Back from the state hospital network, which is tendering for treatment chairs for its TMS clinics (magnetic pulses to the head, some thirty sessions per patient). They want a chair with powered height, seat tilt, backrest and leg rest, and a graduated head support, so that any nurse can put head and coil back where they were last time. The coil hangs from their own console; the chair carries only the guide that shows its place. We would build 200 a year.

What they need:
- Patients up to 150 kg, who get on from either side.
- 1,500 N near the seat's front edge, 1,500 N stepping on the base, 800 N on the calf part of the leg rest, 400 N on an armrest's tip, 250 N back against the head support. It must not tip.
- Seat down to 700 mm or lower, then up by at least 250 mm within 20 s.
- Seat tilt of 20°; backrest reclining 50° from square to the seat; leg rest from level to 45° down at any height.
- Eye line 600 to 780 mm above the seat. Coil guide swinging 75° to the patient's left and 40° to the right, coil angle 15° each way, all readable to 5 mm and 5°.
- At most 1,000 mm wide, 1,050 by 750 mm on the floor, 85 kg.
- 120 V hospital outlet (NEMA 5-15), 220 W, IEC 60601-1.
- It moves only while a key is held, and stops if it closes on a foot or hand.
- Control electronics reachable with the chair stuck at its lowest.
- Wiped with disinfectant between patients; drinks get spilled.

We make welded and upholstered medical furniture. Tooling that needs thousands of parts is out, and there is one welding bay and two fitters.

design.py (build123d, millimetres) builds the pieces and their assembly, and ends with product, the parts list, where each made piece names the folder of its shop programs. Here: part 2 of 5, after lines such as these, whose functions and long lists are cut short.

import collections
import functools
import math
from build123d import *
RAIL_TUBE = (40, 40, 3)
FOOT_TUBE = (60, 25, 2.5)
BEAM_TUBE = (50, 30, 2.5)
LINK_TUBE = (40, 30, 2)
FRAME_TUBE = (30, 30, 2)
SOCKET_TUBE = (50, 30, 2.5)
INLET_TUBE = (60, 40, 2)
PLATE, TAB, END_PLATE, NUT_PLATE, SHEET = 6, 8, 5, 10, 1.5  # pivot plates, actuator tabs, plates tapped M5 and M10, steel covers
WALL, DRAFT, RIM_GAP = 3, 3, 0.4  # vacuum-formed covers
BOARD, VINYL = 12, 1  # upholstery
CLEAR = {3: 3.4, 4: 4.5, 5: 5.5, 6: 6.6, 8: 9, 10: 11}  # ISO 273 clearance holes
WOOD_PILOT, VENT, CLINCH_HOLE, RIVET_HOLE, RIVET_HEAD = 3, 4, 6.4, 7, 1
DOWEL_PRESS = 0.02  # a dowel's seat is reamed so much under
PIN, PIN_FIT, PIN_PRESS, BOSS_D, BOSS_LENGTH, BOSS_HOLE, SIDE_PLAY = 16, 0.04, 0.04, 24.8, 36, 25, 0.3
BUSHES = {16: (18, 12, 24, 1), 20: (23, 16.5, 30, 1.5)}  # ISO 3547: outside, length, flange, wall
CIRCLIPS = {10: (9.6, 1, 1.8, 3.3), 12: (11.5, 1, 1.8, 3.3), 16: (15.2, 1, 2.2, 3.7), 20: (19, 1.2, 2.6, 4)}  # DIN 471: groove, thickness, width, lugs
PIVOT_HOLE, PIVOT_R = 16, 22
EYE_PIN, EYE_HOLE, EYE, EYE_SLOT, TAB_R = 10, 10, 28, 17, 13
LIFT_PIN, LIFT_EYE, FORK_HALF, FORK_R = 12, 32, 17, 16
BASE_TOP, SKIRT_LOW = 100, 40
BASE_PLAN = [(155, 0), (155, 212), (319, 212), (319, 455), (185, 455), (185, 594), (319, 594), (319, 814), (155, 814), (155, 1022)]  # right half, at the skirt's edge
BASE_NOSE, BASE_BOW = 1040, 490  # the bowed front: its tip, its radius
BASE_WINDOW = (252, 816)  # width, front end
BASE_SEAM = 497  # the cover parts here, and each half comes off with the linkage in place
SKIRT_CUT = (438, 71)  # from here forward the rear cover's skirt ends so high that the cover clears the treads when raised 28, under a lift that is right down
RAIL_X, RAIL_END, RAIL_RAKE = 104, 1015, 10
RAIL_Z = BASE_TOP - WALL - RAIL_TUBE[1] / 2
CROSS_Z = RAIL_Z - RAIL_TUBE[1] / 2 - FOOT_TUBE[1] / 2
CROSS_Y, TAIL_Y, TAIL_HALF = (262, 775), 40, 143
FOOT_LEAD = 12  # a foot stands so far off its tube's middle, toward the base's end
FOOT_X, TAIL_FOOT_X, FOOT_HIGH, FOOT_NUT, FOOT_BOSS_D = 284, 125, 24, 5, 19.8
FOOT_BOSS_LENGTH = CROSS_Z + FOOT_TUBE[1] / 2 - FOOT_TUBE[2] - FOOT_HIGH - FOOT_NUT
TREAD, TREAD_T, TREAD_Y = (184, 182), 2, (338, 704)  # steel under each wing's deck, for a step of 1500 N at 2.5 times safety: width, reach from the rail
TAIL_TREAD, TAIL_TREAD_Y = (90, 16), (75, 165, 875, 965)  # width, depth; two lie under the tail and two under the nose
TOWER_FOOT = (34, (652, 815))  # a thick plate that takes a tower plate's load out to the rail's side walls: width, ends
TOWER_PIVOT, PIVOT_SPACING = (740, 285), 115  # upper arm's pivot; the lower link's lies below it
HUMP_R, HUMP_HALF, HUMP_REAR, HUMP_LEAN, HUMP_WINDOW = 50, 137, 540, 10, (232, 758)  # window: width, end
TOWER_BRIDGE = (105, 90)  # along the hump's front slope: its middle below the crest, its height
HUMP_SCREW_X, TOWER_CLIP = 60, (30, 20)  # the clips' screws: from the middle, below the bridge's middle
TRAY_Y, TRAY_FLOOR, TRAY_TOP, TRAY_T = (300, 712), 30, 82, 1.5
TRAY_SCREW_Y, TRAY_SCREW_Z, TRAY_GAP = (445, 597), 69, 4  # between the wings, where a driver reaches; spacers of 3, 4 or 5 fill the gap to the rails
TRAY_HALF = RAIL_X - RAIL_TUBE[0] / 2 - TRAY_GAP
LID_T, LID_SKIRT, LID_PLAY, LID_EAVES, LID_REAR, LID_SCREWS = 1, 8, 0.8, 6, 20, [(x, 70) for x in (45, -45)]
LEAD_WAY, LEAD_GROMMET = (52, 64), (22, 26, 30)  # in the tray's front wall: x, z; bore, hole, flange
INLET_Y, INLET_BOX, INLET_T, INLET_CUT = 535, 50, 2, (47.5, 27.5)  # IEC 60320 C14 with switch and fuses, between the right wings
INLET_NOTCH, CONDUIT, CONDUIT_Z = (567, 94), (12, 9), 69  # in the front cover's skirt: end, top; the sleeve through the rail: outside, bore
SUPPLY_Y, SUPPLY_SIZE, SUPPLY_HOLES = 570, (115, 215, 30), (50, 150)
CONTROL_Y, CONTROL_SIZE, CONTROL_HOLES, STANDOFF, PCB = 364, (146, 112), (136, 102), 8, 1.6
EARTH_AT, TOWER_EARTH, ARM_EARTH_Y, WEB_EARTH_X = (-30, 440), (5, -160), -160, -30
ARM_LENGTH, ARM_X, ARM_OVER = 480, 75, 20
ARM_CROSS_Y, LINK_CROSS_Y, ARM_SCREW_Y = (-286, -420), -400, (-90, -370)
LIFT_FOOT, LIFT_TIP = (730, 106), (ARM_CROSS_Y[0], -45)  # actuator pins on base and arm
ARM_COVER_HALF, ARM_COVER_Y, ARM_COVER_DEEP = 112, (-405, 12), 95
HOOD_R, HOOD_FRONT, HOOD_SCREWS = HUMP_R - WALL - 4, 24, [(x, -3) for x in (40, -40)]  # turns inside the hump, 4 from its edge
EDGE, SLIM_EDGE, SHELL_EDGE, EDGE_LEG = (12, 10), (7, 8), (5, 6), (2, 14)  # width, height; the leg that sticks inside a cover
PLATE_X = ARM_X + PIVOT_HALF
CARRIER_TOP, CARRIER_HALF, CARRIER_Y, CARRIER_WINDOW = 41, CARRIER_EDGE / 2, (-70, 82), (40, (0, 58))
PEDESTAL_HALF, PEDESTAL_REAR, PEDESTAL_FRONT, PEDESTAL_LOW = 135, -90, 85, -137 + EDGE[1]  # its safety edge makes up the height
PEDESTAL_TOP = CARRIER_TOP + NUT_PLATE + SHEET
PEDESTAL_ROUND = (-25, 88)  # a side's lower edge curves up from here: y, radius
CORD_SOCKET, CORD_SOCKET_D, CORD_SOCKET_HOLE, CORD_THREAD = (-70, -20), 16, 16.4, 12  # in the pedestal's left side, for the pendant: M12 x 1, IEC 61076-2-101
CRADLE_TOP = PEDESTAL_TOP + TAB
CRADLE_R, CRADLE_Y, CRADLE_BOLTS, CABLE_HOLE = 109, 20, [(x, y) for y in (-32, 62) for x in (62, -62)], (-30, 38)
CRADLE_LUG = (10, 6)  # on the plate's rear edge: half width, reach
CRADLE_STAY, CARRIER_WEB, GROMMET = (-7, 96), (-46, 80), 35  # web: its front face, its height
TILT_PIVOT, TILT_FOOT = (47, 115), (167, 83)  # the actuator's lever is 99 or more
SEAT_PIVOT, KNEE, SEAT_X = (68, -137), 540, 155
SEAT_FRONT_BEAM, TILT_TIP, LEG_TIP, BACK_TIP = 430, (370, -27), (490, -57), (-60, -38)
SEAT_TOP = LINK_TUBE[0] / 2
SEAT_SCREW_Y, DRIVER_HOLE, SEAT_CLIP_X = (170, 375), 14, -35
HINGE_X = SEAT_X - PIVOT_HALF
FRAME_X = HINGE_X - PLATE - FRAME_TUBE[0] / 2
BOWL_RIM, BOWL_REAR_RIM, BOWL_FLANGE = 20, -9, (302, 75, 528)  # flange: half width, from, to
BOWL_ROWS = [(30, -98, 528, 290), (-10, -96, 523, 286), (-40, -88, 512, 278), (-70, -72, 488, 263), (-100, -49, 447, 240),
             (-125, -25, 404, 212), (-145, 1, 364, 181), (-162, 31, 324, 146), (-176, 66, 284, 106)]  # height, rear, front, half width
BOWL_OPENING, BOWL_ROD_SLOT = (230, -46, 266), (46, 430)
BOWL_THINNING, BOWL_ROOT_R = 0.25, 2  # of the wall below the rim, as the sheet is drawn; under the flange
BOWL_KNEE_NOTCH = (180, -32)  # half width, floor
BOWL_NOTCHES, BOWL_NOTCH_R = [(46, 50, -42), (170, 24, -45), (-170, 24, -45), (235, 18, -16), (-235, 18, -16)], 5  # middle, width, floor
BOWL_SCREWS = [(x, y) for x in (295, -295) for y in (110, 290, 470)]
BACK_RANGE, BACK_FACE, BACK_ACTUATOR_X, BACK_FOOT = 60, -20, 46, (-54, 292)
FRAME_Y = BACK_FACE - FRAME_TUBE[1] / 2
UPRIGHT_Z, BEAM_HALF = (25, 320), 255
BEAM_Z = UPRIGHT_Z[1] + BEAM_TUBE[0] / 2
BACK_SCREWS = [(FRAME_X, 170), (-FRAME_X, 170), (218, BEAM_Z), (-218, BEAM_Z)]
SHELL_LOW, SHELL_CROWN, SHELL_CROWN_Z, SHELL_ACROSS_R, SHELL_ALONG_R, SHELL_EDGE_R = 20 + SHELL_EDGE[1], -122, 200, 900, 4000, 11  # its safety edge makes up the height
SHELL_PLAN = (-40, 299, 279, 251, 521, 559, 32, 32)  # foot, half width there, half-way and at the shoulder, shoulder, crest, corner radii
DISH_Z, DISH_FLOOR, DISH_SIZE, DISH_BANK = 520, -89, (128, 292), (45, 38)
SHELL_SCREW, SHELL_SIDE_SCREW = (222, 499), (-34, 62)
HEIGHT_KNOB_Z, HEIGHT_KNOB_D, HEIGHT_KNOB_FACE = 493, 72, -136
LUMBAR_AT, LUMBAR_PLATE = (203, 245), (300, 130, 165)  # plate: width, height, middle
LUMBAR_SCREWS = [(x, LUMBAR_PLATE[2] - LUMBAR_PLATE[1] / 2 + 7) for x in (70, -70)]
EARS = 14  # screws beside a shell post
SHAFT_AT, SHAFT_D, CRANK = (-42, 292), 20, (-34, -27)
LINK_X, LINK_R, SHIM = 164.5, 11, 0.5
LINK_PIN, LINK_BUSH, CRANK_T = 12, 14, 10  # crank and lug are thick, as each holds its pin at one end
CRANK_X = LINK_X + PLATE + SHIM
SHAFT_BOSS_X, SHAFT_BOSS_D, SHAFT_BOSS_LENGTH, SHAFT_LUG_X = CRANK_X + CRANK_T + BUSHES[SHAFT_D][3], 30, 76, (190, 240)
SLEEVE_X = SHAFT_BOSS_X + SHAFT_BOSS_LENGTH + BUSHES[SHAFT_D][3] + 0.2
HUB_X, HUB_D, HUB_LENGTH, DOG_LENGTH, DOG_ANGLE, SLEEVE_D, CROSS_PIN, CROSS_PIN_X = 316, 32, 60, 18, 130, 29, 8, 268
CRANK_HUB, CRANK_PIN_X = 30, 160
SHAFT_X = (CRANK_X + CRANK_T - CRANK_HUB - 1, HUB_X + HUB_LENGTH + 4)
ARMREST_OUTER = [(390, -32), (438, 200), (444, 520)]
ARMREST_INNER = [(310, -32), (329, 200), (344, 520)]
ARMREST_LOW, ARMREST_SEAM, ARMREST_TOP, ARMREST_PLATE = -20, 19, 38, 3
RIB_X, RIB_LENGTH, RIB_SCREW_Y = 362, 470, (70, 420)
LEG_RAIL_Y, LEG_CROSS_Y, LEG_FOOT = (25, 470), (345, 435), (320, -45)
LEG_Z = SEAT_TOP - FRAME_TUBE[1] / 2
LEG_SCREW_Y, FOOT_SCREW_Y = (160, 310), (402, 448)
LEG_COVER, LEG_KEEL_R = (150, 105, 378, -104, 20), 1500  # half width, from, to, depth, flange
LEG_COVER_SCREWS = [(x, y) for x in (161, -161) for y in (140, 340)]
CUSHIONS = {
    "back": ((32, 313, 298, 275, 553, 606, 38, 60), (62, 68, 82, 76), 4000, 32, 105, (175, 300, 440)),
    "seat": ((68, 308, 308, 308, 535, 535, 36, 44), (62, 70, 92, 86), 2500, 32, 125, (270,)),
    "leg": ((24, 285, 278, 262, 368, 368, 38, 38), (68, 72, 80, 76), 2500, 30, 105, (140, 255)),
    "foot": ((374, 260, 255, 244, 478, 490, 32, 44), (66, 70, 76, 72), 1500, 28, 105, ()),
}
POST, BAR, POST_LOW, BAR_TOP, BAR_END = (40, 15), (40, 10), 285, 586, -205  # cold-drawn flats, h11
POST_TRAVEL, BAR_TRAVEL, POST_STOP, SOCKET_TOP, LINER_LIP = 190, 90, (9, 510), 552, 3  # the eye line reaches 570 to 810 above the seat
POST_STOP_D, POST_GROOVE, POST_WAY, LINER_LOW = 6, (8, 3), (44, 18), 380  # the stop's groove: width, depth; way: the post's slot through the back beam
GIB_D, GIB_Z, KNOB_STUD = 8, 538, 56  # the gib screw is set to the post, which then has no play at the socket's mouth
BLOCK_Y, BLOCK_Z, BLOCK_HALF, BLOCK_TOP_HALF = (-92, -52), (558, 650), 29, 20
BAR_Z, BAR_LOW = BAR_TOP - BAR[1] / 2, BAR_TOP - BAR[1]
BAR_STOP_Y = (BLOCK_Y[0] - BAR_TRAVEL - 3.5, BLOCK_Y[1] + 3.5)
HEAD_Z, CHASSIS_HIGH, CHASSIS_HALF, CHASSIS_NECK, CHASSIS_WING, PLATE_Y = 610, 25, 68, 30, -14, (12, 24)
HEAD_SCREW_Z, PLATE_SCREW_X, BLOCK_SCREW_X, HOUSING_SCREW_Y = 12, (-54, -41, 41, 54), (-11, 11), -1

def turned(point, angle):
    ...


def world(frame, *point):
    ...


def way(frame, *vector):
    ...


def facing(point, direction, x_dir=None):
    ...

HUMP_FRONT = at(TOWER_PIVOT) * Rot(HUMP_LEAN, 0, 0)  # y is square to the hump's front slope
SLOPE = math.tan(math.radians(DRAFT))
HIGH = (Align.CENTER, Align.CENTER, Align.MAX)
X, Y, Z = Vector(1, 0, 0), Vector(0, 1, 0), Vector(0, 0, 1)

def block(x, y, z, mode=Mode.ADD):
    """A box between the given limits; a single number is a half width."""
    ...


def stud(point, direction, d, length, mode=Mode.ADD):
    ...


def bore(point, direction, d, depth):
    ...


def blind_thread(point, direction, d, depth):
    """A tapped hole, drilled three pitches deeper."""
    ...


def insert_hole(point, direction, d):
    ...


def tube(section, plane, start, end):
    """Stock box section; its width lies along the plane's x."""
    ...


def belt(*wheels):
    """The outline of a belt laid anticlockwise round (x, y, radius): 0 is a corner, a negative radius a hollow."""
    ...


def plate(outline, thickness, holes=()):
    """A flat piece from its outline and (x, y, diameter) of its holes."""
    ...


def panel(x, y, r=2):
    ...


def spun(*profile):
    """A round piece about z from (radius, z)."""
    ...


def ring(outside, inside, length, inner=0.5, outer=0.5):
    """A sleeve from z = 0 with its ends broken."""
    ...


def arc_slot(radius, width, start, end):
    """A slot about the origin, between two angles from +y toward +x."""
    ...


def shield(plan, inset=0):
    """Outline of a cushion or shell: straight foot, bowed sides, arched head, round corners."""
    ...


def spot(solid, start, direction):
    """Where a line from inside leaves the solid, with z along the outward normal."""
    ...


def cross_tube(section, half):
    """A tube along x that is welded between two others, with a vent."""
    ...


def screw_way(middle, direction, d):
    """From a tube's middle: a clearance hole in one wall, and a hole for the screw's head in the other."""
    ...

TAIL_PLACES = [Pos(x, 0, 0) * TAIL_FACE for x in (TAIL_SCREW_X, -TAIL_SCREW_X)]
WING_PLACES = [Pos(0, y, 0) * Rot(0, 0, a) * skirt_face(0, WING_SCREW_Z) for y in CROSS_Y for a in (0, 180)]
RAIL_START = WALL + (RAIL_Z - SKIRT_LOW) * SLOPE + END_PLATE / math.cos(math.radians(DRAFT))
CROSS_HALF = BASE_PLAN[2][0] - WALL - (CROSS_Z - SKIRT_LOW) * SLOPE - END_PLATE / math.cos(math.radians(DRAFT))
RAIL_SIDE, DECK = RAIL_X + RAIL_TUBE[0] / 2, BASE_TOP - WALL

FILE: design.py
def base_rail(side):
    with BuildPart() as rail:
        add(tube(RAIL_TUBE, Plane.ZX, 0, BASE_NOSE))
        split(bisect_by=Plane((0, RAIL_START, 0), z_dir=(0, 1, -SLOPE)))
        split(bisect_by=Plane((0, RAIL_END, 0), z_dir=(0, *turned((-1, 0), RAIL_RAKE))))
        for y in TRAY_SCREW_Y:
            screw_way((0, y, TRAY_SCREW_Z - RAIL_Z), X * -side, 5)
        if side == 1:
            bore((RAIL_TUBE[0] / 2, INLET_Y, CONDUIT_Z - RAIL_Z), -X, CONDUIT[0], RAIL_TUBE[0])
    return rail.part


def make_right_base_rail():
    return base_rail(1)


def make_left_base_rail():
    return base_rail(-1)


def make_wing_tube():
    with BuildPart() as cross:
        add(tube(FOOT_TUBE, Plane.YZ, -CROSS_HALF - 5, CROSS_HALF + 5))
        for s in (1, -1):
            split(bisect_by=Plane((s * CROSS_HALF, 0, 0), z_dir=(-s, 0, -SLOPE)))
            bore((s * FOOT_X, FOOT_LEAD, -FOOT_TUBE[1] / 2), Z, FOOT_BOSS_D + 0.2, FOOT_TUBE[2])
        bore((FOOT_X / 4, 0, -FOOT_TUBE[1] / 2), Z, VENT, FOOT_TUBE[2])
    return cross.part


def make_tail_tube():
    with BuildPart() as cross:
        add(tube(FOOT_TUBE, Plane.YZ, -TAIL_HALF, TAIL_HALF))
        for s in (1, -1):
            bore((s * TAIL_FOOT_X, -FOOT_LEAD, -FOOT_TUBE[1] / 2), Z, FOOT_BOSS_D + 0.2, FOOT_TUBE[2])
    return cross.part


def make_foot_boss():
    return ring(FOOT_BOSS_D, 10, FOOT_BOSS_LENGTH)


def make_tail_plate():
    return plate(panel(29, (-13, 25)), END_PLATE, [(0, 0, 5)])


def make_wing_plate():
    return plate(panel(23, (-36, 12)), END_PLATE, [(0, 0, 5)])


def tread(width, deep, length):
    """A channel along x, drawn web down."""
    with BuildPart() as step:
        extrude(Plane.YZ * channel(width / 2, deep, TREAD_T), length / 2, both=True)
    return step.part


def make_wing_tread():
    return tread(TREAD[0], RAIL_TUBE[1], TREAD[1])


def make_tread_rib():
    """Drawn from the tread's underside; the same length fits along a tread and across it."""
    return plate(panel(TREAD[0] / 2 - TREAD_T, (0, RAIL_TUBE[1] - TREAD_T), TREAD_T), TREAD_T)


def make_tail_tread():
    return tread(*TAIL_TREAD, 2 * RAIL_X - RAIL_TUBE[0])


def make_inlet_box():
    with BuildPart() as box:
        add(tube(INLET_TUBE, Plane.YZ, 0, INLET_BOX))
    return box.part


def make_inlet_plate():
    width, high, wall = INLET_TUBE
    with BuildPart() as face:
        add(plate(panel((width - wall) / 2, (high - wall) / 2, 1.5 * wall), INLET_T))
        block(INLET_CUT[0] / 2, INLET_CUT[1] / 2, (0, INLET_T), Mode.SUBTRACT)
    return face.part


def make_tower_foot():
    return plate(panel(TOWER_FOOT[0] / 2, TOWER_FOOT[1]), TAB)


def make_tower_plate():
    """Drawn from the upper arm's pivot."""
    foot = DECK + TAB - TOWER_PIVOT[1]
    flank = HUMP_R - WALL - END_PLATE
    shoulder = turned((flank, -55), HUMP_LEAN)
    toe = (shoulder[0] + (shoulder[1] - foot) * math.tan(math.radians(HUMP_LEAN)), foot)
    heel = (-80, foot)
    cut = TOWER_FOOT[1][1] - TOWER_PIVOT[0] - 5
    knee = (cut, foot + (toe[0] - cut) / math.tan(math.radians(HUMP_LEAN)))
    outline = belt(heel, (cut, foot), knee, shoulder, (0, 0, PIVOT_R))
    return plate(outline, PLATE, [(0, 0, PIVOT_HOLE), (0, -PIVOT_SPACING, PIVOT_HOLE), (*TOWER_EARTH, 5)])


def make_tower_bridge():
    return plate(panel(PLATE_X + PLATE + 6, TOWER_BRIDGE[1] / 2), END_PLATE, [(s * x, y, 5) for x, y in ((HUMP_SCREW_X, 0), TOWER_CLIP) for s in (1, -1)])


def make_lift_foot_tab():
    y, z = CROSS_Y[1] - LIFT_FOOT[0], CROSS_Z + FOOT_TUBE[1] / 2 - LIFT_FOOT[1]
    return plate(belt((y - 25, z), (y + 25, z), (y + 25, z + 20), (0, 0, FORK_R)), PLATE, [(0, 0, LIFT_PIN)])


def base_outline(inset, z):
    corners = BASE_PLAN + [(-x, y) for x, y in reversed(BASE_PLAN)]
    wheels = []
    for before, corner, after in zip(corners[-1:] + corners, corners, corners[1:] + corners[:1]):
        come, go = (Vector(corner) - Vector(before)).normalized(), (Vector(after) - Vector(corner)).normalized()
        r = 14 if come.cross(go).Z > 0 else -8
        wheels.append((*tuple(Vector(corner) + (go - come) * abs(r))[:2], r - inset))
    wheels.insert(len(BASE_PLAN), (0, BASE_NOSE - BASE_BOW, BASE_BOW - inset))
    return Pos(0, 0, z) * belt(*wheels)


@functools.cache
def base_body(inset):
    with BuildPart() as body:
        loft([base_outline(inset + (z - SKIRT_LOW) * SLOPE, z) for z in (SKIRT_LOW - 15, BASE_TOP - inset)])
        fillet(body.edges().group_by(Axis.Z)[-1], 8 - inset)
    return body.part


def base_shell():
    with BuildPart() as shell:
        add(base_body(0))
        add(base_body(WALL), mode=Mode.SUBTRACT)
        split(bisect_by=Plane.XY.offset(SKIRT_LOW))
        for place in TAIL_PLACES + WING_PLACES:
            bore(world(place, 0, 0, -1), way(place, *Z), CLEAR[5], WALL + 2)
    return shell.part


def make_base_cover():
    with BuildPart() as cover:
        add(base_shell())
        split(bisect_by=Plane.XZ.offset(-BASE_SEAM))
        block(BASE_PLAN[2][0], (SKIRT_CUT[0], BASE_SEAM), (0, SKIRT_CUT[1]), Mode.SUBTRACT)
    return cover.part


def base_window():
    return panel(BASE_WINDOW[0] / 2, (BASE_SEAM - 20, BASE_WINDOW[1]), 6)


def make_front_base_cover():
    with BuildPart() as cover:
        add(base_shell())
        split(bisect_by=Plane.XZ.offset(-BASE_SEAM - 1), keep=Keep.BOTTOM)
        extrude(Pos(0, 0, BASE_TOP - 10) * base_window(), 20, Z, mode=Mode.SUBTRACT)
        block((RAIL_SIDE, BASE_PLAN[2][0]), (BASE_SEAM, INLET_NOTCH[0]), (0, INLET_NOTCH[1]), Mode.SUBTRACT)
    return cover.part


HUMP_PLACES = [HUMP_FRONT * facing((s * HUMP_SCREW_X, HUMP_R - WALL, -TOWER_BRIDGE[0]), Y, X) for s in (1, -1)]


HUMP_RUN = (TOWER_PIVOT[0] - HUMP_REAR, TOWER_PIVOT[1] - BASE_TOP)
HUMP_RISE = math.degrees(math.atan2(HUMP_RUN[1], HUMP_RUN[0]) + math.asin(HUMP_R / math.hypot(*HUMP_RUN)))


@functools.cache
def hump_body(inset):
    low, (y, z) = BASE_TOP - 25, TOWER_PIVOT
    r, lean, rear = HUMP_R - inset, math.radians(HUMP_LEAN), math.radians(HUMP_RISE)
    profile = belt((y - (r + (z - low) * math.cos(rear)) / math.sin(rear), low), (y + (r + (z - low) * math.sin(lean)) / math.cos(lean), low), (y, z, r))
    with BuildPart() as body:
        extrude(Plane.YZ * profile, HUMP_HALF + 10, both=True)
        for s in (1, -1):
            split(bisect_by=Plane((s * (HUMP_HALF - inset), 0, BASE_TOP), z_dir=(-s, 0, -SLOPE)))
        fillet([e for e in body.edges() if abs(e.center().X) > 1 and e.center().Z > low + 1], 7 - inset)
    return body.part


def make_hump_cover():
    with BuildPart() as cover:
        add(hump_body(0))
        add(hump_body(WALL), mode=Mode.SUBTRACT)
        split(bisect_by=Plane.XY.offset(BASE_TOP + RIM_GAP))
        extrude(panel(HUMP_WINDOW[0] / 2, (0, HUMP_WINDOW[1]), 6), TOWER_PIVOT[1] + HUMP_R, Z, mode=Mode.SUBTRACT)
        for place in HUMP_PLACES:
            bore(world(place, 0, 0, -1), way(place, *Z), CLEAR[5], WALL + 2)
    return cover.part


# ---------------------------------------------------------------- electrics

def channel(half, deep, thickness):
    """Section of a bent channel: its web's outside lies on y = 0, the legs rise, the inside radius is one thickness."""
    r, inner = 2 * thickness, half - thickness
    return belt((half - r, r, r), (half, deep), (inner, deep), (half - r, r, -thickness), (r - half, r, -thickness), (-inner, deep), (-half, deep), (r - half, r, r))


TRAY_MID, TRAY_LONG = sum(TRAY_Y) / 2, (TRAY_Y[1] - TRAY_Y[0]) / 2
TRAY = Pos(0, TRAY_MID, TRAY_FLOOR)
TRAY_RELIEF = 2 * TRAY_T + 1
SUPPLY_SCREWS = [(x * SUPPLY_HOLES[0] / 2, SUPPLY_Y + y * SUPPLY_HOLES[1] / 2) for x in (1, -1) for y in (1, -1)]
CONTROL_SCREWS = [(x * CONTROL_HOLES[0] / 2, CONTROL_Y + y * CONTROL_HOLES[1] / 2) for x in (1, -1) for y in (1, -1)]
TRAY_HOLES = [(x, y - TRAY_MID, d) for places, d in ((SUPPLY_SCREWS, CLEAR[4]), (CONTROL_SCREWS, 4.2), ([EARTH_AT], CLINCH_HOLE)) for x, y in places]
TRAY_VENTS = [(x, y) for x in (-66, 66) for y in (-120, -70, -20, 30)]
# Holes in the tray's walls: the way out, the place along the wall, height, diameter
TRAY_WALL_HOLES = [*[((s, 0), y - TRAY_MID, TRAY_SCREW_Z, CLINCH_HOLE) for s in (1, -1) for y in TRAY_SCREW_Y], ((1, 0), INLET_Y - TRAY_MID, CONDUIT_Z, CONDUIT[0] + 2),
                   *[((0, -1), x, z, CLINCH_HOLE) for x, z in LID_SCREWS], *[((0, 1), s * LEAD_WAY[0], LEAD_WAY[1], LEAD_GROMMET[1]) for s in (1, -1)]]
INLET = facing((RAIL_SIDE + INLET_BOX + INLET_T, INLET_Y, RAIL_Z), X, Y)
LID = Pos(0, TRAY_Y[0] - LID_T, TRAY_TOP + LID_T) * Rot(0, 180, 0)
LID_HALF, LID_LENGTH, LID_RELIEF = TRAY_HALF + LID_PLAY + LID_T, LID_T + 2 * TRAY_LONG + LID_EAVES, 2 * LID_T + 1


def make_electrics_tray():
    deep = TRAY_TOP - TRAY_FLOOR
    with BuildPart() as tray:
        extrude(Plane.XZ * channel(TRAY_HALF, deep, TRAY_T), TRAY_LONG - TRAY_RELIEF, both=True)
        extrude(Plane.YZ * channel(TRAY_LONG, deep, TRAY_T), TRAY_HALF - TRAY_RELIEF, both=True)
        for x, y, d in TRAY_HOLES:
            bore((x, y, 0), Z, d, TRAY_T)
        with BuildSketch():
            with Locations(*TRAY_VENTS):
                SlotOverall(36, 4, rotation=90)
        extrude(amount=TRAY_T, mode=Mode.SUBTRACT)
        for (x, y), along, z, d in TRAY_WALL_HOLES:
            bore((x * TRAY_HALF or along, y * TRAY_LONG or along, z - TRAY_FLOOR), (-x, -y, 0), d, TRAY_T)
    return tray.part


def make_tray_lid():
    """Drawn top down, from its rear flange; it sheds spills past the tray's walls."""
    r = 2 * LID_T
    back = belt((r, r, r), (LID_LENGTH, 0), (LID_LENGTH, LID_T), (r, r, -LID_T), (LID_T, LID_REAR), (0, LID_REAR))
    with BuildPart() as lid:
        extrude(Plane.XZ.offset(-LID_RELIEF) * channel(LID_HALF, LID_SKIRT, LID_T), LID_LENGTH - LID_RELIEF, Y)
        extrude(Plane.YZ * back, LID_HALF - LID_RELIEF, both=True)
        for x, z in LID_SCREWS:
            bore((x, 0, TRAY_TOP + LID_T - z), Y, CLEAR[5], LID_T)
    return lid.part


def make_control_board():
    holes = [(x, y - CONTROL_Y, 3.2) for x, y in CONTROL_SCREWS]
    return plate(panel(CONTROL_SIZE[0] / 2, CONTROL_SIZE[1] / 2), PCB, holes)


# ---------------------------------------------------------------- lift

def lift_tube(section):
    with BuildPart() as side:
        add(tube(section, Plane.ZX, -ARM_LENGTH - ARM_OVER, ARM_OVER))
        for y in (0, -ARM_LENGTH):
            bore((-section[1] / 2, y, 0), X, BOSS_HOLE, section[1])
    return side.part


def make_arm_tube():
    with BuildPart() as side:
        add(lift_tube(BEAM_TUBE))
        for y in ARM_SCREW_Y:
            bore((0, y, BEAM_TUBE[0] / 2), -Z, RIVET_HOLE, BEAM_TUBE[0])
        bore((0, ARM_EARTH_Y, 0), -Z, RIVET_HOLE, BEAM_TUBE[0])
    return side.part


def make_link_tube():
    return lift_tube(LINK_TUBE)


def make_arm_cross_tube():
    return cross_tube(RAIL_TUBE, ARM_X - BEAM_TUBE[1] / 2)


def make_link_cross_tube():
    return cross_tube(FRAME_TUBE, ARM_X - LINK_TUBE[1] / 2)


def make_lift_tip_tab():
    top = -RAIL_TUBE[1] / 2 - LIFT_TIP[1]
    return plate(belt((0, 0, FORK_R), (17, top), (-17, top)), PLATE, [(0, 0, LIFT_PIN)])


def make_arm_cover():
    """Drawn web down, from the arm's front pivot."""
    with BuildPart() as cover:
        extrude(Plane.XZ.offset(-ARM_COVER_Y[0]) * channel(ARM_COVER_HALF, ARM_COVER_DEEP + BEAM_TUBE[0] / 2, SHEET), ARM_COVER_Y[1] - ARM_COVER_Y[0], Y)
        for x in (ARM_X, -ARM_X):
            for y in ARM_SCREW_Y:
                bore((x, y, 0), Z, CLEAR[5], SHEET)
        for x, y in HOOD_SCREWS:
            bore((x, y, 0), Z, CLEAR[4], SHEET)
    return cover.part


ARM_COVER_TOP = BEAM_TUBE[0] / 2 + RIVET_HEAD + SHEET


def make_arm_hood():
    """Part of a drum about the arm's front pivot, hollow between its ribs."""
    with BuildPart() as hood:
        stud((-ARM_COVER_HALF, 0, 0), X, 2 * HOOD_R, 2 * ARM_COVER_HALF)
        for x in (-ARM_COVER_HALF + WALL, -ARM_COVER_HALF / 3 + WALL / 2, ARM_COVER_HALF / 3):
            bore((x, 0, 0), X, 2 * (HOOD_R - WALL), 2 * ARM_COVER_HALF / 3 - WALL)
        for x, y in HOOD_SCREWS:
            stud((x, y, ARM_COVER_TOP), Z, 10, HOOD_R - ARM_COVER_TOP - 1.5)
            bore((x, y, ARM_COVER_TOP), Z, 3.4, 13)
        block(ARM_COVER_HALF, (-HOOD_R, HOOD_FRONT), (ARM_COVER_TOP, HOOD_R), Mode.INTERSECT)
    return hood.part


def make_carrier_plate():
    outline = belt((0, -PIVOT_SPACING, PIVOT_R - 2), (62, CARRIER_TOP - 8), (62, CARRIER_TOP), (-60, CARRIER_TOP), (-60, -80))
    return plate(outline, PLATE, [(0, 0, PIVOT_HOLE), (0, -PIVOT_SPACING, PIVOT_HOLE)])


def make_carrier_top():
    return plate(panel(CARRIER_HALF, CARRIER_Y, 8) - panel(*CARRIER_WINDOW, 12), NUT_PLATE, [(x, y, 10) for x, y in CRADLE_BOLTS] + [(0, *CABLE_HOLE)])


def make_carrier_web():
    return plate(panel(PLATE_X, CARRIER_WEB[1] / 2), END_PLATE, [(WEB_EARTH_X, 0, 5)])


PEDESTAL_RELIEF = 2 * SHEET + 1


def pedestal_side():
    """A side's outline in y and z, from the edge of its bend."""
    rear, top, (y, r) = PEDESTAL_REAR + 2 * SHEET, PEDESTAL_TOP - PEDESTAL_RELIEF, PEDESTAL_ROUND
    return belt((rear, PEDESTAL_LOW), (y, PEDESTAL_LOW + r, r), (PEDESTAL_FRONT - 3, top - 3, 3), (rear, top))


def make_pedestal_cover():
    """The rear panel lies on z = 0; y runs up it, z forward."""
    half, top, deep = PEDESTAL_HALF, PEDESTAL_TOP, PEDESTAL_FRONT - PEDESTAL_REAR
    r = 2 * SHEET
    lid = belt((PEDESTAL_LOW, 0), (top - r, r, r), (top, deep), (top - SHEET, deep), (top - r, r, -SHEET), (PEDESTAL_LOW, SHEET))
    with BuildPart() as cover:
        extrude(Plane.XZ.offset(-PEDESTAL_LOW) * channel(half, r + 0.5, SHEET), top - PEDESTAL_RELIEF - PEDESTAL_LOW, Y)
        for x in (half, SHEET - half):
            extrude(Plane((x, 0, -PEDESTAL_REAR), Z, -X) * pedestal_side(), SHEET, -X)
        extrude(Plane.YZ * lid, half - PEDESTAL_RELIEF, both=True)
        for x, y, d in [(x, y, CLEAR[10]) for x, y in CRADLE_BOLTS] + [(0, *CABLE_HOLE)]:
            bore((x, top, y - PEDESTAL_REAR), -Y, d, SHEET)
        bore((half, CORD_SOCKET[1], CORD_SOCKET[0] - PEDESTAL_REAR), -X, CORD_SOCKET_HOLE, SHEET)
    return cover.part


def make_cradle_plate():
    outline = belt((0, CRADLE_Y, CRADLE_R), (CRADLE_R - 10, 125, 10), (20, TILT_FOOT[0] + 10, 10), (-20, TILT_FOOT[0] + 10, 10), (10 - CRADLE_R, 125, 10))
    lug = panel(CRADLE_LUG[0], (CRADLE_Y - CRADLE_R - CRADLE_LUG[1], 0))
    return plate(outline + lug, TAB, [(x, y, CLEAR[10]) for x, y in CRADLE_BOLTS] + [(0, CABLE_HOLE[0], GROMMET)])


def make_cradle_rim():
    """One of the two guard arcs round the cradle's rear."""
    with BuildPart() as rim:
        with BuildSketch():
            add(arc_slot(CRADLE_R - 7, 8, -28, 28))
        extrude(amount=PLATE)
    return rim.part


def make_cradle_cheek():
    y, z = TILT_PIVOT
    return plate(belt((-16, CRADLE_TOP), (125, CRADLE_TOP), (125, CRADLE_TOP + 10), (y, z, PIVOT_R), (-16, CRADLE_STAY[1] + 10)), PLATE, [(y, z, PIVOT_HOLE)])


def make_cradle_stay():
    return plate(panel(PLATE_X, 6, 1), PLATE)


def make_tilt_foot_tab():
    y, z = TILT_FOOT
    return plate(belt((10, CRADLE_TOP), (y + TAB_R, CRADLE_TOP), (y, z, TAB_R), (70, CRADLE_TOP + 30), (10, CRADLE_TOP + 10)), TAB, [(y, z, EYE_HOLE)])


# ---------------------------------------------------------------- seat

def make_seat_rail():
    with BuildPart() as rail:
        add(tube(LINK_TUBE, Plane.ZX, -ARM_OVER, KNEE + ARM_OVER))
        for y in (0, KNEE):
            bore((-LINK_TUBE[1] / 2, y, 0), X, BOSS_HOLE, LINK_TUBE[1])
        for y in SEAT_SCREW_Y:
            screw_way((0, y, 0), Z, 6)
    return rail.part


def make_seat_rail_cap():
    """Welded over a rail's rear end, where the link lug leaves no way in for a plug"""
    width, high, wall = LINK_TUBE
    return plate(panel((high - wall) / 2, (width - wall) / 2, 1.5 * wall), wall)


def make_seat_beam():
    with BuildPart() as beam:
        add(cross_tube(BEAM_TUBE, SEAT_X - LINK_TUBE[1] / 2))
        bore((SEAT_CLIP_X, 0, 0), -Z, RIVET_HOLE, BEAM_TUBE[1])
    return beam.part


def make_seat_post():
    """Drawn from the tilt pivot."""
    with BuildPart() as post:
        add(tube(LINK_TUBE, Plane.ZX, -ARM_OVER, -SEAT_PIVOT[1] - BEAM_TUBE[1] / 2))
        bore((-LINK_TUBE[1] / 2, 0, 0), X, BOSS_HOLE, LINK_TUBE[1])
    return post.part


def saddle(y):
    """Corners of a tab's notch round a seat beam, from front to rear."""
    half, low = BEAM_TUBE[0] / 2 + 0.2, -BEAM_TUBE[1] / 2
    return [(y + half, 8), (y + half, low), (y - half, low), (y - half, 8)]


def make_back_tip_tab():
    y = SEAT_PIVOT[0]
    outline = belt((*BACK_TIP, TAB_R), (20, -54, 10), (y + 30, -40, 10), (y + 40, 8), *saddle(y), (y - 42, 8), (-30, -14, -10))
    return plate(outline, TAB, [(*BACK_TIP, EYE_HOLE)])


def make_seat_front_tab():
    y = SEAT_FRONT_BEAM
    outline = belt((*TILT_TIP, TAB_R), (*LEG_TIP, TAB_R), (y + 38, 8), *saddle(y), (y - 38, 8))
    return plate(outline, TAB, [(*TILT_TIP, EYE_HOLE), (*LEG_TIP, EYE_HOLE)])


def make_link_lug():
    return plate(belt((*CRANK, LINK_R + 1), (10, -44), (45, -26), (45, -SEAT_TOP), (-ARM_OVER - 1, -SEAT_TOP)), CRANK_T, [(*CRANK, LINK_PIN)])


def bowl_section(z, rear, front, half, power=5):
    """A superellipse; a higher power fills its corners."""
    turns = [k * math.tau / 48 for k in range(48)]
    reach = lambda t: (abs(math.cos(t)) ** power + abs(math.sin(t)) ** power) ** (-1 / power)
    points = [(half * reach(t) * math.sin(t), (rear + front) / 2 + (front - rear) / 2 * reach(t) * math.cos(t), z) for t in turns]
    return Wire([Edge.make_spline(points, periodic=True, parameters=list(range(49)))])


@functools.cache
def bowl_body(rim_inset, thinning=0):
    rows = []
    for k, row in enumerate(BOWL_ROWS):
        inset = rim_inset + thinning * min(k, 3) / 3
        above, below = BOWL_ROWS[max(k - 1, 0)], BOWL_ROWS[min(k + 1, len(BOWL_ROWS) - 1)]
        leans = [math.atan(abs(a - b) / (above[0] - below[0])) for a, b in zip(above[1:], below[1:])]
        rise = inset if row is BOWL_ROWS[-1] else inset * math.sin(sum(leans) / 3)
        sizes = [v + s * (inset - rise * math.sin(a)) / math.cos(a) for v, s, a in zip(row[1:], (1, -1, -1), leans)]
        rows.append((row[0] + rise, *sizes, 5 + 6.5 * (1 - sizes[2] / row[3])))
    return Solid.make_loft([bowl_section(*row) for row in rows])


def bowl_cuts():
    """The cradle's opening and the leg actuator's slot, seen from below."""
    return [panel(BOWL_OPENING[0] / 2, BOWL_OPENING[1:], 12), panel(BOWL_ROD_SLOT[0] / 2, (BOWL_ROD_SLOT[1], KNEE + 20), 12)]


def make_seat_bowl():
    half, rear, front = BOWL_FLANGE
    with BuildPart() as bowl:
        add(bowl_body(0, BOWL_THINNING))
        block(half, (rear, front), (BOWL_RIM - WALL, BOWL_RIM))
        add(bowl_body(WALL), mode=Mode.SUBTRACT)
        split(bisect_by=Plane.XY.offset(BOWL_RIM), keep=Keep.BOTTOM)
        block(half + 10, (-120, rear), (BOWL_REAR_RIM, BOWL_RIM), Mode.SUBTRACT)
        block(BOWL_KNEE_NOTCH[0], (KNEE - 45, KNEE), (BOWL_KNEE_NOTCH[1], BOWL_RIM), Mode.SUBTRACT)
        fillet(bowl.edges().filter_by(GeomType.BSPLINE).filter_by(lambda e: abs(e.center().Z - BOWL_RIM + WALL) < 0.01), BOWL_ROOT_R)
        for cut in bowl_cuts():
            extrude(cut, 200, -Z, mode=Mode.SUBTRACT)
        for x, width, floor in BOWL_NOTCHES:
            extrude(Plane.XZ.offset(40) * panel((x - width / 2, x + width / 2), (floor, 10), BOWL_NOTCH_R), 80, -Y, mode=Mode.SUBTRACT)
        for x, y in BOWL_SCREWS:
            bore((x, y, BOWL_RIM), -Z, CLEAR[4], WALL)
        for x, y in TEE_NUTS["seat"]:
            bore((x, y, -SEAT_TOP), -Z, DRIVER_HOLE, 200)
    return bowl.part


# ---------------------------------------------------------------- upholstery

@functools.cache
def cushion_body(name, inset):
    """A cushion over its board, which lies on z = 0: dished middle, side bolsters and stitched seams."""
    plan, heights, crown, edge, seam_x, seams = CUSHIONS[name]
    half, mid = plan[1], (plan[0] + plan[5]) / 2
    right = list(zip((0, 0.38 * half, 0.75 * half, half + 15), heights))
    profile = [(-x, z) for x, z in right[:0:-1]] + right
    spine = Axis((0, mid, -crown), X)
    under = Plane((0, mid, -2 * crown), X, Y)
    top_line = Edge.make_spline([(x, mid, z) for x, z in profile])
    seam_z = top_line.closest_points((seam_x, mid, heights[1]))[0].Z
    with BuildPart() as body:
        loft([Pos(0, 0, z) * shield(plan, inset + z / 40) for z in (-5, 120)])
        with BuildPart(mode=Mode.INTERSECT):
            with BuildSketch(under):
                with BuildLine():
                    Spline([(x, z - inset) for x, z in profile])
                    Polyline((profile[-1][0], heights[-1] - inset), (profile[-1][0], -100), (profile[0][0], -100), (profile[0][0], heights[-1] - inset))
                make_face()
            revolve(axis=spine)
        fillet(body.faces().sort_by(Axis.Z)[-1].edges(), edge - inset)
        for x in (seam_x, -seam_x):
            path = Edge.make_circle(crown + seam_z + 3, Plane((x, mid, -crown), Y, X), 75, 105)
            sweep(Face(Wire.make_circle(6 + inset, Plane(path @ 0, X, path % 0))), path, mode=Mode.SUBTRACT)
        ends = sorted(top_line.param_at_point(top_line.closest_points((x, mid, seam_z))[0]) for x in (-seam_x, seam_x))
        for y in seams:
            path = (Pos(0, 0, 2.5) * top_line.trim(*ends)).rotate(spine, math.degrees((mid - y) / crown))
            sweep(Face(Wire.make_circle(4.5 + inset, Plane(path @ 0, z_dir=path % 0))), path, mode=Mode.SUBTRACT)
    return body.part


def cushion_cover(name):
    with BuildPart() as cover:
        add(cushion_body(name, 0))
        add(cushion_body(name, VINYL), mode=Mode.SUBTRACT)
        split(bisect_by=Plane.XY)
    return cover.part


def cushion_foam(name):
    with BuildPart() as foam:
        add(cushion_body(name, VINYL))
        split(bisect_by=Plane.XY.offset(BOARD))
        for x, y in TEE_NUTS[name]:
            bore((x, y, BOARD), Z, 22, 3)
        if name == "back":
            width, high, middle = LUMBAR_PLATE
            block(width / 2 + 3, (middle - high / 2 - 3, middle + high / 2 + 3), (BOARD, BOARD + 11), Mode.SUBTRACT)
    return foam.part


TEE_NUTS = {
    "back": BACK_SCREWS,
    "seat": [(x, y) for x in (SEAT_X, -SEAT_X) for y in SEAT_SCREW_Y],
    "leg": [(x, y) for x in (FRAME_X, -FRAME_X) for y in LEG_SCREW_Y],
    "foot": [(x, y) for x in (FRAME_X, -FRAME_X) for y in FOOT_SCREW_Y],
}


def cushion_board(name, pilots=(), holes=()):
    outline = shield(CUSHIONS[name][0], VINYL + BOARD / 40)
    return plate(outline, BOARD, [(x, y, 8) for x, y in TEE_NUTS[name]] + [(x, y, WOOD_PILOT) for x, y in pilots] + list(holes))


def back_board_screws():
    """Places, in the backrest's frame, of the screws that hold shell posts, shell blocks and the lumbar adjuster."""
    feet = [place * Pos(0, s * EARS, 3) for place in shell_posts() + shell_blocks() for s in (1, -1)]
    return feet + [LUMBAR * Pos(s * 22, 0, 3) for s in (1, -1)]


def make_back_board():
    pilots = [(-place.position.X, place.position.Z) for place in back_board_screws()]
    return cushion_board("back", pilots + LUMBAR_SCREWS, [(-LUMBAR_PLATE[0] / 2 + 10, LUMBAR_PLATE[2], 8)])


def make_seat_board():
    return cushion_board("seat", BOWL_SCREWS)


def make_leg_board():
    return cushion_board("leg", LEG_COVER_SCREWS)


def make_foot_board():
    return cushion_board("foot")


def make_back_foam():
    return cushion_foam("back")


def make_seat_foam():
    return cushion_foam("seat")


def make_leg_foam():
    return cushion_foam("leg")


def make_foot_foam():
    return cushion_foam("foot")


def make_back_vinyl():
    return cushion_cover("back")


def make_seat_vinyl():
    return cushion_cover("seat")


def make_leg_vinyl():
    return cushion_cover("leg")


def make_foot_vinyl():
    return cushion_cover("foot")


# ---------------------------------------------------------------- backrest

LUMBAR = facing((LUMBAR_AT[0], BACK_FACE, LUMBAR_AT[1]), -Y, X)

def make_back_hinge_plate():
    rear = FRAME_Y - 11
    return plate(belt((0, 0, PIVOT_R - 2), (FRAME_Y + 11, 30), (FRAME_Y + 11, 130), (rear, 130), (rear - 2, 14, 12)), PLATE, [(0, 0, PIVOT_HOLE)])


def make_back_upright():
    with BuildPart() as side:
        add(tube(FRAME_TUBE, Plane.XY, *UPRIGHT_Z))
        screw_way((0, 0, BACK_SCREWS[0][1]), Y, 6)
    return side.part


def post_way():
    return panel(POST_WAY[0] / 2, POST_WAY[1] / 2, 3.5)


def make_back_beam():
    """Drawn flat; its width stands along the back."""
    with BuildPart() as beam:
        add(tube(BEAM_TUBE, Plane.YZ, -BEAM_HALF, BEAM_HALF))
        for x, _ in BACK_SCREWS[2:]:
            screw_way((x, 0, 0), -Z, 6)
        extrude(Plane.XZ * post_way(), BEAM_TUBE[0], both=True, mode=Mode.SUBTRACT)
    return beam.part


def make_back_foot_tab():
    y, z = BACK_FOOT
    return plate(belt((y, z, TAB_R), (FRAME_Y + 10, UPRIGHT_Z[1] - 8), (FRAME_Y + 10, UPRIGHT_Z[1]), (y - 2, UPRIGHT_Z[1])), TAB, [(y, z, EYE_HOLE)])


def make_shaft_lug():
    y, z = SHAFT_AT
    return plate(belt((y, z, SHAFT_BOSS_D / 2 + 6), (FRAME_Y + 10, UPRIGHT_Z[1]), (y - 12, UPRIGHT_Z[1])), PLATE, [(y, z, SHAFT_BOSS_D + 0.3)])


def make_shaft_boss():
    return ring(SHAFT_BOSS_D, BUSHES[SHAFT_D][0], SHAFT_BOSS_LENGTH, 0.8)


SOCKET_LOW = BEAM_Z + BEAM_TUBE[0] / 2
POST_HOLES = [(0, HEIGHT_KNOB_Z, 10), (*POST_STOP, POST_STOP_D), (0, GIB_Z, GIB_D)]


def make_post_socket():
    with BuildPart() as guide:
        add(tube(SOCKET_TUBE, Plane.XY, SOCKET_LOW, SOCKET_TOP))
        for x, z, d in POST_HOLES:
            bore((x, -SOCKET_TUBE[1] / 2, z), Y, CLEAR[d], SOCKET_TUBE[2])
    return guide.part


def make_clamp_nut_plate():
    return plate(panel(20, (HEIGHT_KNOB_Z - 16, GIB_Z + 10), 3), NUT_PLATE, POST_HOLES)


def make_post_liner():
    width, deep, wall = SOCKET_TUBE
    with BuildPart() as liner:
        with BuildSketch(Plane.XY.offset(SOCKET_TOP)):
            RectangleRounded(width - 2 * wall - 0.4, deep - 2 * wall - 0.4, wall + 0.2)
        extrude(amount=LINER_LOW - SOCKET_TOP)
        chamfer(liner.edges().group_by(Axis.Z)[0], 0.8)
        with BuildSketch(Plane.XY.offset(SOCKET_TOP)):
            RectangleRounded(width, deep, 2 * wall)
        extrude(amount=LINER_LIP)
        block(POST[0] / 2 + 0.25, POST[1] / 2 + 0.25, (SOCKET_LOW, SOCKET_TOP + LINER_LIP), Mode.SUBTRACT)
        for x, z, d in POST_HOLES:
            bore((x, -deep / 2, z), Y, CLEAR[d], deep / 2)
    return liner.part


SHELL_AXIS = Axis((0, SHELL_CROWN + SHELL_ACROSS_R, 0), Z)


def shell_edge_place(angle):
    """On the foot's cut edge, so many degrees from the middle: x runs along it, z up the wall."""
    lean = math.degrees(math.asin((SHELL_CROWN_Z - SHELL_LOW) / SHELL_ALONG_R))
    crown = Pos(0, SHELL_CROWN + SHELL_ALONG_R, SHELL_CROWN_Z) * Rot(lean, 0, 0) * Pos(0, SHELL_EDGE[0] / 2 - SHELL_ALONG_R, 0)
    return Pos(SHELL_AXIS.position) * Rot(0, 0, angle) * Pos(-SHELL_AXIS.position) * crown


@functools.cache
def shell_body(inset):
    """The shell's outer form: a crown curved both ways, with a U-shaped dish that opens toward the top."""
    axis_y, reach = SHELL_AXIS.position.Y, 450
    crown = SHELL_CROWN + inset
    sag = SHELL_ALONG_R - math.sqrt(SHELL_ALONG_R**2 - reach**2)
    with BuildPart() as body:
        loft([Plane.XZ.offset(deep) * shield(SHELL_PLAN, inset + (deep + BACK_FACE) * SLOPE) for deep in (0, 130)])
        with BuildPart(mode=Mode.INTERSECT):
            with BuildSketch(Plane((0, 2 * axis_y, SHELL_CROWN_Z), -Y, -X)):
                with BuildLine():
                    ThreePointArc((crown + sag, -reach), (crown, 0), (crown + sag, reach))
                    Polyline((crown + sag, reach), (axis_y, reach), (axis_y, -reach), (crown + sag, -reach))
                make_face()
            revolve(axis=SHELL_AXIS)
        for angle in range(10, 81, 14):
            out, up = math.sin(math.radians(angle)), math.cos(math.radians(angle))
            flare = (DISH_BANK[0] + inset) * out
            with BuildSketch(Plane.XZ.offset(DISH_BANK[1] - DISH_FLOOR - (DISH_BANK[1] + inset) * up + 0.6 * (angle == 10))):
                with Locations((0, DISH_Z)):
                    Ellipse(DISH_SIZE[0] + flare, DISH_SIZE[1] + flare)
        with BuildSketch(Plane.XZ.offset(DISH_BANK[1] - DISH_FLOOR + 2)):
            with Locations((0, DISH_Z)):
                Ellipse(*(size + DISH_BANK[0] + inset + 0.5 for size in DISH_SIZE))
        loft(mode=Mode.SUBTRACT)
        walls = [face for face in body.faces() if abs(face.normal_at().Y) < 0.1]
        rim = [e for face in walls for e in face.edges() if e.bounding_box().max.Y < BACK_FACE]
        ridge = [e for e in body.faces().filter_by(GeomType.REVOLUTION)[0].edges() if e not in rim]
        fillet(rim + ridge, SHELL_EDGE_R - inset)
    return body.part


@functools.cache
def shell_seats():
    """The inside of the shell at its four screws: upper right, upper left, lower right, lower left."""
    x, z = SHELL_SCREW
    inside = shell_body(WALL)
    return [spot(inside, (s * x, -40, z), -Y) for s in (1, -1)] + [spot(inside, (0, *SHELL_SIDE_SCREW), X * s) for s in (1, -1)]


def on_board(seat, back_off):
    """The place on the board's rear below a screw seat, with x the way that the seat leans."""
    lean = Vector(seat.z_dir.X, 0, seat.z_dir.Z).normalized()
    return facing(Vector(seat.origin.X, BACK_FACE, seat.origin.Z) - lean * back_off, -Y, lean)


def shell_posts():
    return [on_board(seat, 0) for seat in shell_seats()[:2]]


def shell_blocks():
    return [on_board(seat, 10) for seat in shell_seats()[2:]]


def shell_support(place, seat, d):
    """A printed post with two ears, cut off to lie against the shell, with a threaded insert"""
    face = Plane(place.inverse() * seat.location)
    with BuildPart() as post:
        add(plate(belt((0, -EARS, 5), (0, EARS, 5)), 3, [(0, s * EARS, CLEAR[4]) for s in (1, -1)]))
        if d == 5:
            stud((0, 0, 0), Z, 15, face.origin.Z + 5)
        else:
            block((-5, 14), 7, (0, face.origin.Z + 7))
        split(bisect_by=face, keep=Keep.BOTTOM)
        insert_hole(face.origin, -face.z_dir, d)
    return post.part


def make_shell_post():
    return shell_support(shell_posts()[0], shell_seats()[0], 5)


def make_shell_block():
    return shell_support(shell_blocks()[0], shell_seats()[2], 4)


SLEEVE_ROOM = SLEEVE_D / 2 + 1.5
SHELL_NOTCHES = [((s * 255, s * 305), (SHAFT_AT[1] - SLEEVE_ROOM, SHAFT_AT[1] + SLEEVE_ROOM), SHAFT_AT[0] - SLEEVE_ROOM) for s in (1, -1)] + [
    ((-SOCKET_TUBE[0] / 2 - 3, SOCKET_TUBE[0] / 2 + 3), (SOCKET_TOP - 15, SOCKET_TOP + 20), FRAME_Y - SOCKET_TUBE[1] / 2 - 3)]  # in the rim: x, z, floor


def make_back_shell():
    with BuildPart() as shell:
        add(shell_body(0))
        add(shell_body(WALL), mode=Mode.SUBTRACT)
        split(bisect_by=Plane.XZ.offset(RIM_GAP - BACK_FACE))
        split(bisect_by=Plane.XY.offset(SHELL_LOW))
        for x, z, floor in SHELL_NOTCHES:
            block(x, (floor, 0), z, Mode.SUBTRACT)
        bore((0, -60, HEIGHT_KNOB_Z), -Y, 16, 70)
        bore((LUMBAR_AT[0], -60, LUMBAR_AT[1]), -Y, 20, 70)
        bore((LUMBAR_AT[0], -60, LUMBAR_AT[1] - 35), -Y, 5, 70)
        for seat, d in zip(shell_seats(), (5, 5, 4, 4)):
            bore(seat.origin - seat.z_dir, seat.z_dir, CLEAR[d], WALL + 2)
    return shell.part


# ---------------------------------------------------------------- armrests

SHAFT_GROOVE = HUB_X + HUB_LENGTH + 0.2
SLEEVE_LENGTH = HUB_X + DOG_LENGTH - SLEEVE_X


def shaft_profile():
    r, groove, (start, end) = (SHAFT_D - PIN_FIT) / 2, CIRCLIPS[SHAFT_D][0] / 2, SHAFT_X
    stop = SHAFT_GROOVE + CIRCLIPS[SHAFT_D][1] + 0.1
    return [(0, start), (r - 0.6, start), (r, start + 0.6), (r, SHAFT_GROOVE), (groove, SHAFT_GROOVE), (groove, stop), (r, stop), (r, end - 0.6), (r - 0.6, end), (0, end)]


def make_armrest_shaft():
    with BuildPart() as shaft:
        add(spun(*shaft_profile()))
        for x in (CRANK_PIN_X, CROSS_PIN_X):
            bore((0, -SHAFT_D, x), Y, CROSS_PIN - DOWEL_PRESS, 2 * SHAFT_D)
    return shaft.part


def dog_gap():
    """What is milled from a sleeve's end to leave one dog, centred on +x."""
    edge = turned((HUB_D, 0), DOG_ANGLE / 2)
    return belt((0, 0), edge, (-HUB_D, edge[1]), (-HUB_D, -edge[1]), (edge[0], -edge[1]))


def dog_sleeve(outside, length):
    with BuildPart() as sleeve:
        add(ring(outside, SHAFT_D, length))
        extrude(Pos(0, 0, length) * dog_gap(), DOG_LENGTH, -Z, mode=Mode.SUBTRACT)
    return sleeve.part


def make_armrest_sleeve():
    with BuildPart() as sleeve:
        add(dog_sleeve(SLEEVE_D, SLEEVE_LENGTH))
        bore((0, -SLEEVE_D, CROSS_PIN_X - SLEEVE_X), Y, CROSS_PIN, 2 * SLEEVE_D)
    return sleeve.part


def make_armrest_hub():
    return dog_sleeve(HUB_D, HUB_LENGTH - 0.1)


CRANK_HUB_X = CRANK_X + CRANK_T - CRANK_HUB


def make_crank_hub():
    with BuildPart() as hub:
        add(ring(SLEEVE_D, SHAFT_D, CRANK_HUB))
        bore((0, -SLEEVE_D, CRANK_PIN_X - CRANK_HUB_X), Y, CROSS_PIN, 2 * SLEEVE_D)
    return hub.part


def make_armrest_crank():
    return plate(belt((0, 0, 20.5), (*CRANK, LINK_R + 1)), CRANK_T, [(0, 0, SLEEVE_D + 0.3), (*CRANK, LINK_PIN)])


def make_armrest_link():
    length = math.hypot(*SHAFT_AT)
    return plate(belt((0, 0, LINK_R), (length, 0, LINK_R)), PLATE, [(0, 0, LINK_BUSH), (length, 0, LINK_BUSH)])


def armrest_outline(inset, side=1):
    outer, inner = [[(side * x, y) for x, y in edge] for edge in (ARMREST_OUTER, ARMREST_INNER)]
    with BuildSketch() as outline:
        with BuildLine():
            ThreePointArc(*outer)
            ThreePointArc(*inner)
            Line(outer[0], inner[0])
            Line(outer[2], inner[2])
        make_face()
        fillet(outline.vertices().group_by(Axis.Y)[-1], 46)
        fillet(outline.vertices().group_by(Axis.Y)[0], 17)
        if inset:
            offset(amount=-inset)
    return outline.sketch


RIB_TOP, RIB_LOW, HUB_ROOM = ARMREST_SEAM - ARMREST_PLATE, ARMREST_LOW + WALL, HUB_D / 2 + 0.8


def make_armrest_rib():
    with BuildPart() as rib:
        with BuildSketch():
            add(panel((8, RIB_LENGTH), (RIB_LOW, RIB_TOP), 1))
            Circle(HUB_D / 2, mode=Mode.SUBTRACT)
            with Locations((220, -1), (330, -1)):
                SlotOverall(90, 14, mode=Mode.SUBTRACT)
        extrude(amount=TAB)
        for y in RIB_SCREW_Y:
            blind_thread((y, RIB_LOW, TAB / 2), Y, 4, 9)
    return rib.part


def make_armrest_plate():
    with BuildPart() as top:
        with BuildSketch():
            add(armrest_outline(WALL + 1))
            with Locations((408, 260), (410, 400)):
                SlotOverall(110, 36, rotation=90, mode=Mode.SUBTRACT)
        extrude(amount=ARMREST_PLATE, dir=Z)
    return top.part


@functools.cache
def tray_body(inset, side):
    with BuildPart() as body:
        top = ARMREST_SEAM + 12
        extrude(Pos(0, 0, top) * armrest_outline(inset - 12 * SLOPE, side), top - ARMREST_LOW - inset, -Z, taper=DRAFT)
        fillet(body.edges().group_by(Axis.Z)[0], 11 - inset)
    return body.part


def armrest_tray(side):
    with BuildPart() as tray:
        add(tray_body(0, side))
        add(tray_body(WALL, side), mode=Mode.SUBTRACT)
        split(bisect_by=Plane.XY.offset(ARMREST_SEAM), keep=Keep.BOTTOM)
        block((0, side * (HUB_X + DOG_LENGTH)), HUB_ROOM, (-HUB_ROOM, ARMREST_TOP), Mode.SUBTRACT)
        for y in RIB_SCREW_Y:
            bore((side * (RIB_X + TAB / 2), y, ARMREST_LOW), Z, CLEAR[4], WALL)
    return tray.part


def armrest_pad(side):
    with BuildPart() as pad:
        loft([Pos(0, 0, z) * armrest_outline((z - ARMREST_SEAM) * SLOPE, side) for z in (ARMREST_SEAM, ARMREST_TOP)])
        fillet(pad.edges().group_by(Axis.Z)[-1], 14)
        with Locations((side * 394, 480, ARMREST_TOP)):
            Cone(8, 9, 1.5, align=HIGH, mode=Mode.SUBTRACT)  # finger dimple
    return pad.part


def make_right_armrest_tray():
    return armrest_tray(1)


def make_left_armrest_tray():
    return armrest_tray(-1)


def make_right_armrest_pad():
    return armrest_pad(1)


def make_left_armrest_pad():
    return armrest_pad(-1)


# ---------------------------------------------------------------- leg rest

def make_leg_rail():
    with BuildPart() as rail:
        add(tube(FRAME_TUBE, Plane.ZX, *LEG_RAIL_Y))
        for y in LEG_SCREW_Y + FOOT_SCREW_Y:
            screw_way((0, y, 0), Z, 6)
    return rail.part


def make_leg_cross_tube():
    return cross_tube(FRAME_TUBE, FRAME_X - FRAME_TUBE[0] / 2)


def make_knee_plate():
    return plate(belt((0, 0, PIVOT_R - 4), (100, LEG_Z - 11), (100, LEG_Z + 11), (30, LEG_Z + 11)), PLATE, [(0, 0, PIVOT_HOLE)])


def make_leg_foot_tab():
    y, low = LEG_CROSS_Y[0], LEG_Z - FRAME_TUBE[1] / 2
    return plate(belt((*LEG_FOOT, TAB_R), (y + 15, low - 8), (y + 15, low), (y - 15, low), (y - 15, low + 22), (y - 30, low + 22)), TAB, [(*LEG_FOOT, EYE_HOLE)])


@functools.cache
def leg_cover_body(inset):
    """A keel under the leg rest, deepest toward the knee, where it is cut open."""
    half, start, end, deep, _ = LEG_COVER
    top, rear = SEAT_TOP + 10, start - 60
    with BuildPart() as body:
        loft([Pos(0, 0, z) * panel(half - i, (rear + i, end - i), 34 - i) for z in (top, deep - 20) for i in [inset + (SEAT_TOP - z) * SLOPE]])
        with BuildPart(mode=Mode.INTERSECT):
            stud((-2 * half, start, deep + LEG_KEEL_R), X, 2 * (LEG_KEEL_R - inset), 4 * half)
        fillet(body.faces().sort_by(Axis.Z)[0].edges(), 24 - inset)
    return body.part


def leg_cover_notch():
    return panel(HINGE_X - 1, (LEG_COVER[2] - 22, LEG_COVER[2] + 14), 10.5)


def make_leg_cover():
    half, start, end, _, flange = LEG_COVER
    with BuildPart() as cover:
        add(leg_cover_body(0))
        block(half + flange, (start, end + 2), (SEAT_TOP - WALL, SEAT_TOP))
        add(leg_cover_body(WALL), mode=Mode.SUBTRACT)
        split(bisect_by=Plane.XY.offset(SEAT_TOP), keep=Keep.BOTTOM)
        split(bisect_by=Plane.XZ.offset(-start), keep=Keep.BOTTOM)
        extrude(Pos(0, 0, SEAT_TOP) * leg_cover_notch(), FRAME_TUBE[1] + 2, -Z, mode=Mode.SUBTRACT)
        for x, y in LEG_COVER_SCREWS:
            bore((x, y, SEAT_TOP), -Z, CLEAR[4], WALL)
    return cover.part


# ---------------------------------------------------------------- head support

POST_REAR = FRAME_Y - POST[1] / 2
BAR_TICKS = [BLOCK_Y[0] - 5 * k for k in range(BAR_TRAVEL // 5 + 1)]
POST_TICKS = [(SOCKET_TOP + LINER_LIP - 5 * k, 5 if k % 2 else 8) for k in range(POST_TRAVEL // 5 + 1)]  # in the rear face, read at the liner's lip: height, length
POST_TICK, POST_TICK_X = (1, 0.3), 2 - POST[0] / 2  # width, depth


def make_head_post():
    """A solid blade; the stop screw runs in a shallow groove in its rear face."""
    rear = Plane.XZ.offset(-POST_REAR)
    with BuildPart() as post:
        block(POST[0] / 2, (POST_REAR, POST_REAR + POST[1]), (POST_LOW, BAR_LOW))
        with BuildSketch(rear):
            with Locations((POST_STOP[0], POST_STOP[1] - POST_TRAVEL / 2)):
                SlotOverall(POST_TRAVEL + POST_STOP_D, POST_GROOVE[0], rotation=90)
        extrude(amount=-POST_GROOVE[1], mode=Mode.SUBTRACT)
        with BuildSketch(rear):
            for z, length in POST_TICKS:
                with Locations((POST_TICK_X + length / 2, z)):
                    SlotCenterToCenter(length, POST_TICK[0])
        extrude(amount=-POST_TICK[1], mode=Mode.SUBTRACT)
    return post.part


def make_head_bar():
    """The fore-aft bar, drawn from its underside, which is welded onto the post."""
    width, t = BAR
    with BuildPart() as bar:
        add(plate(panel(width / 2, (BAR_END, POST_REAR + POST[1]), 1), t, [(0, y, 4) for y in BAR_STOP_Y]))
        for k, y in enumerate(BAR_TICKS):
            block((-18, -12 + 4 * (k % 2 == 0)), (y - 0.15, y + 0.15), (t - 0.3, t), Mode.SUBTRACT)
    return bar.part


def clamp_block_outline():
    low, top = BLOCK_Z
    return belt((4 - BLOCK_HALF, low + 4, 4), (BLOCK_HALF - 4, low + 4, 4), (BLOCK_HALF - 20, low + 42, 20), (BLOCK_TOP_HALF - 3, top - 3, 3),
                (3 - BLOCK_TOP_HALF, top - 3, 3), (20 - BLOCK_HALF, low + 42, 20))


BAR_SLOT = (BAR[0] + 0.3, BAR[1] + 0.3)


def make_clamp_block():
    rear, front = BLOCK_Y
    with BuildPart() as clamp:
        extrude(Plane.XZ.offset(-front) * clamp_block_outline(), front - rear, -Y)
        block(BAR_SLOT[0] / 2, BLOCK_Y, (BAR_Z - BAR_SLOT[1] / 2, BAR_Z + BAR_SLOT[1] / 2), Mode.SUBTRACT)
        bore((-BLOCK_HALF, (rear + front) / 2, BAR_Z), X, 6, BLOCK_HALF - BAR_SLOT[0] / 2)
        for x in BLOCK_SCREW_X:
            blind_thread((x, front, HEAD_Z + HEAD_SCREW_Z), -Y, 5, 12)
    return clamp.part
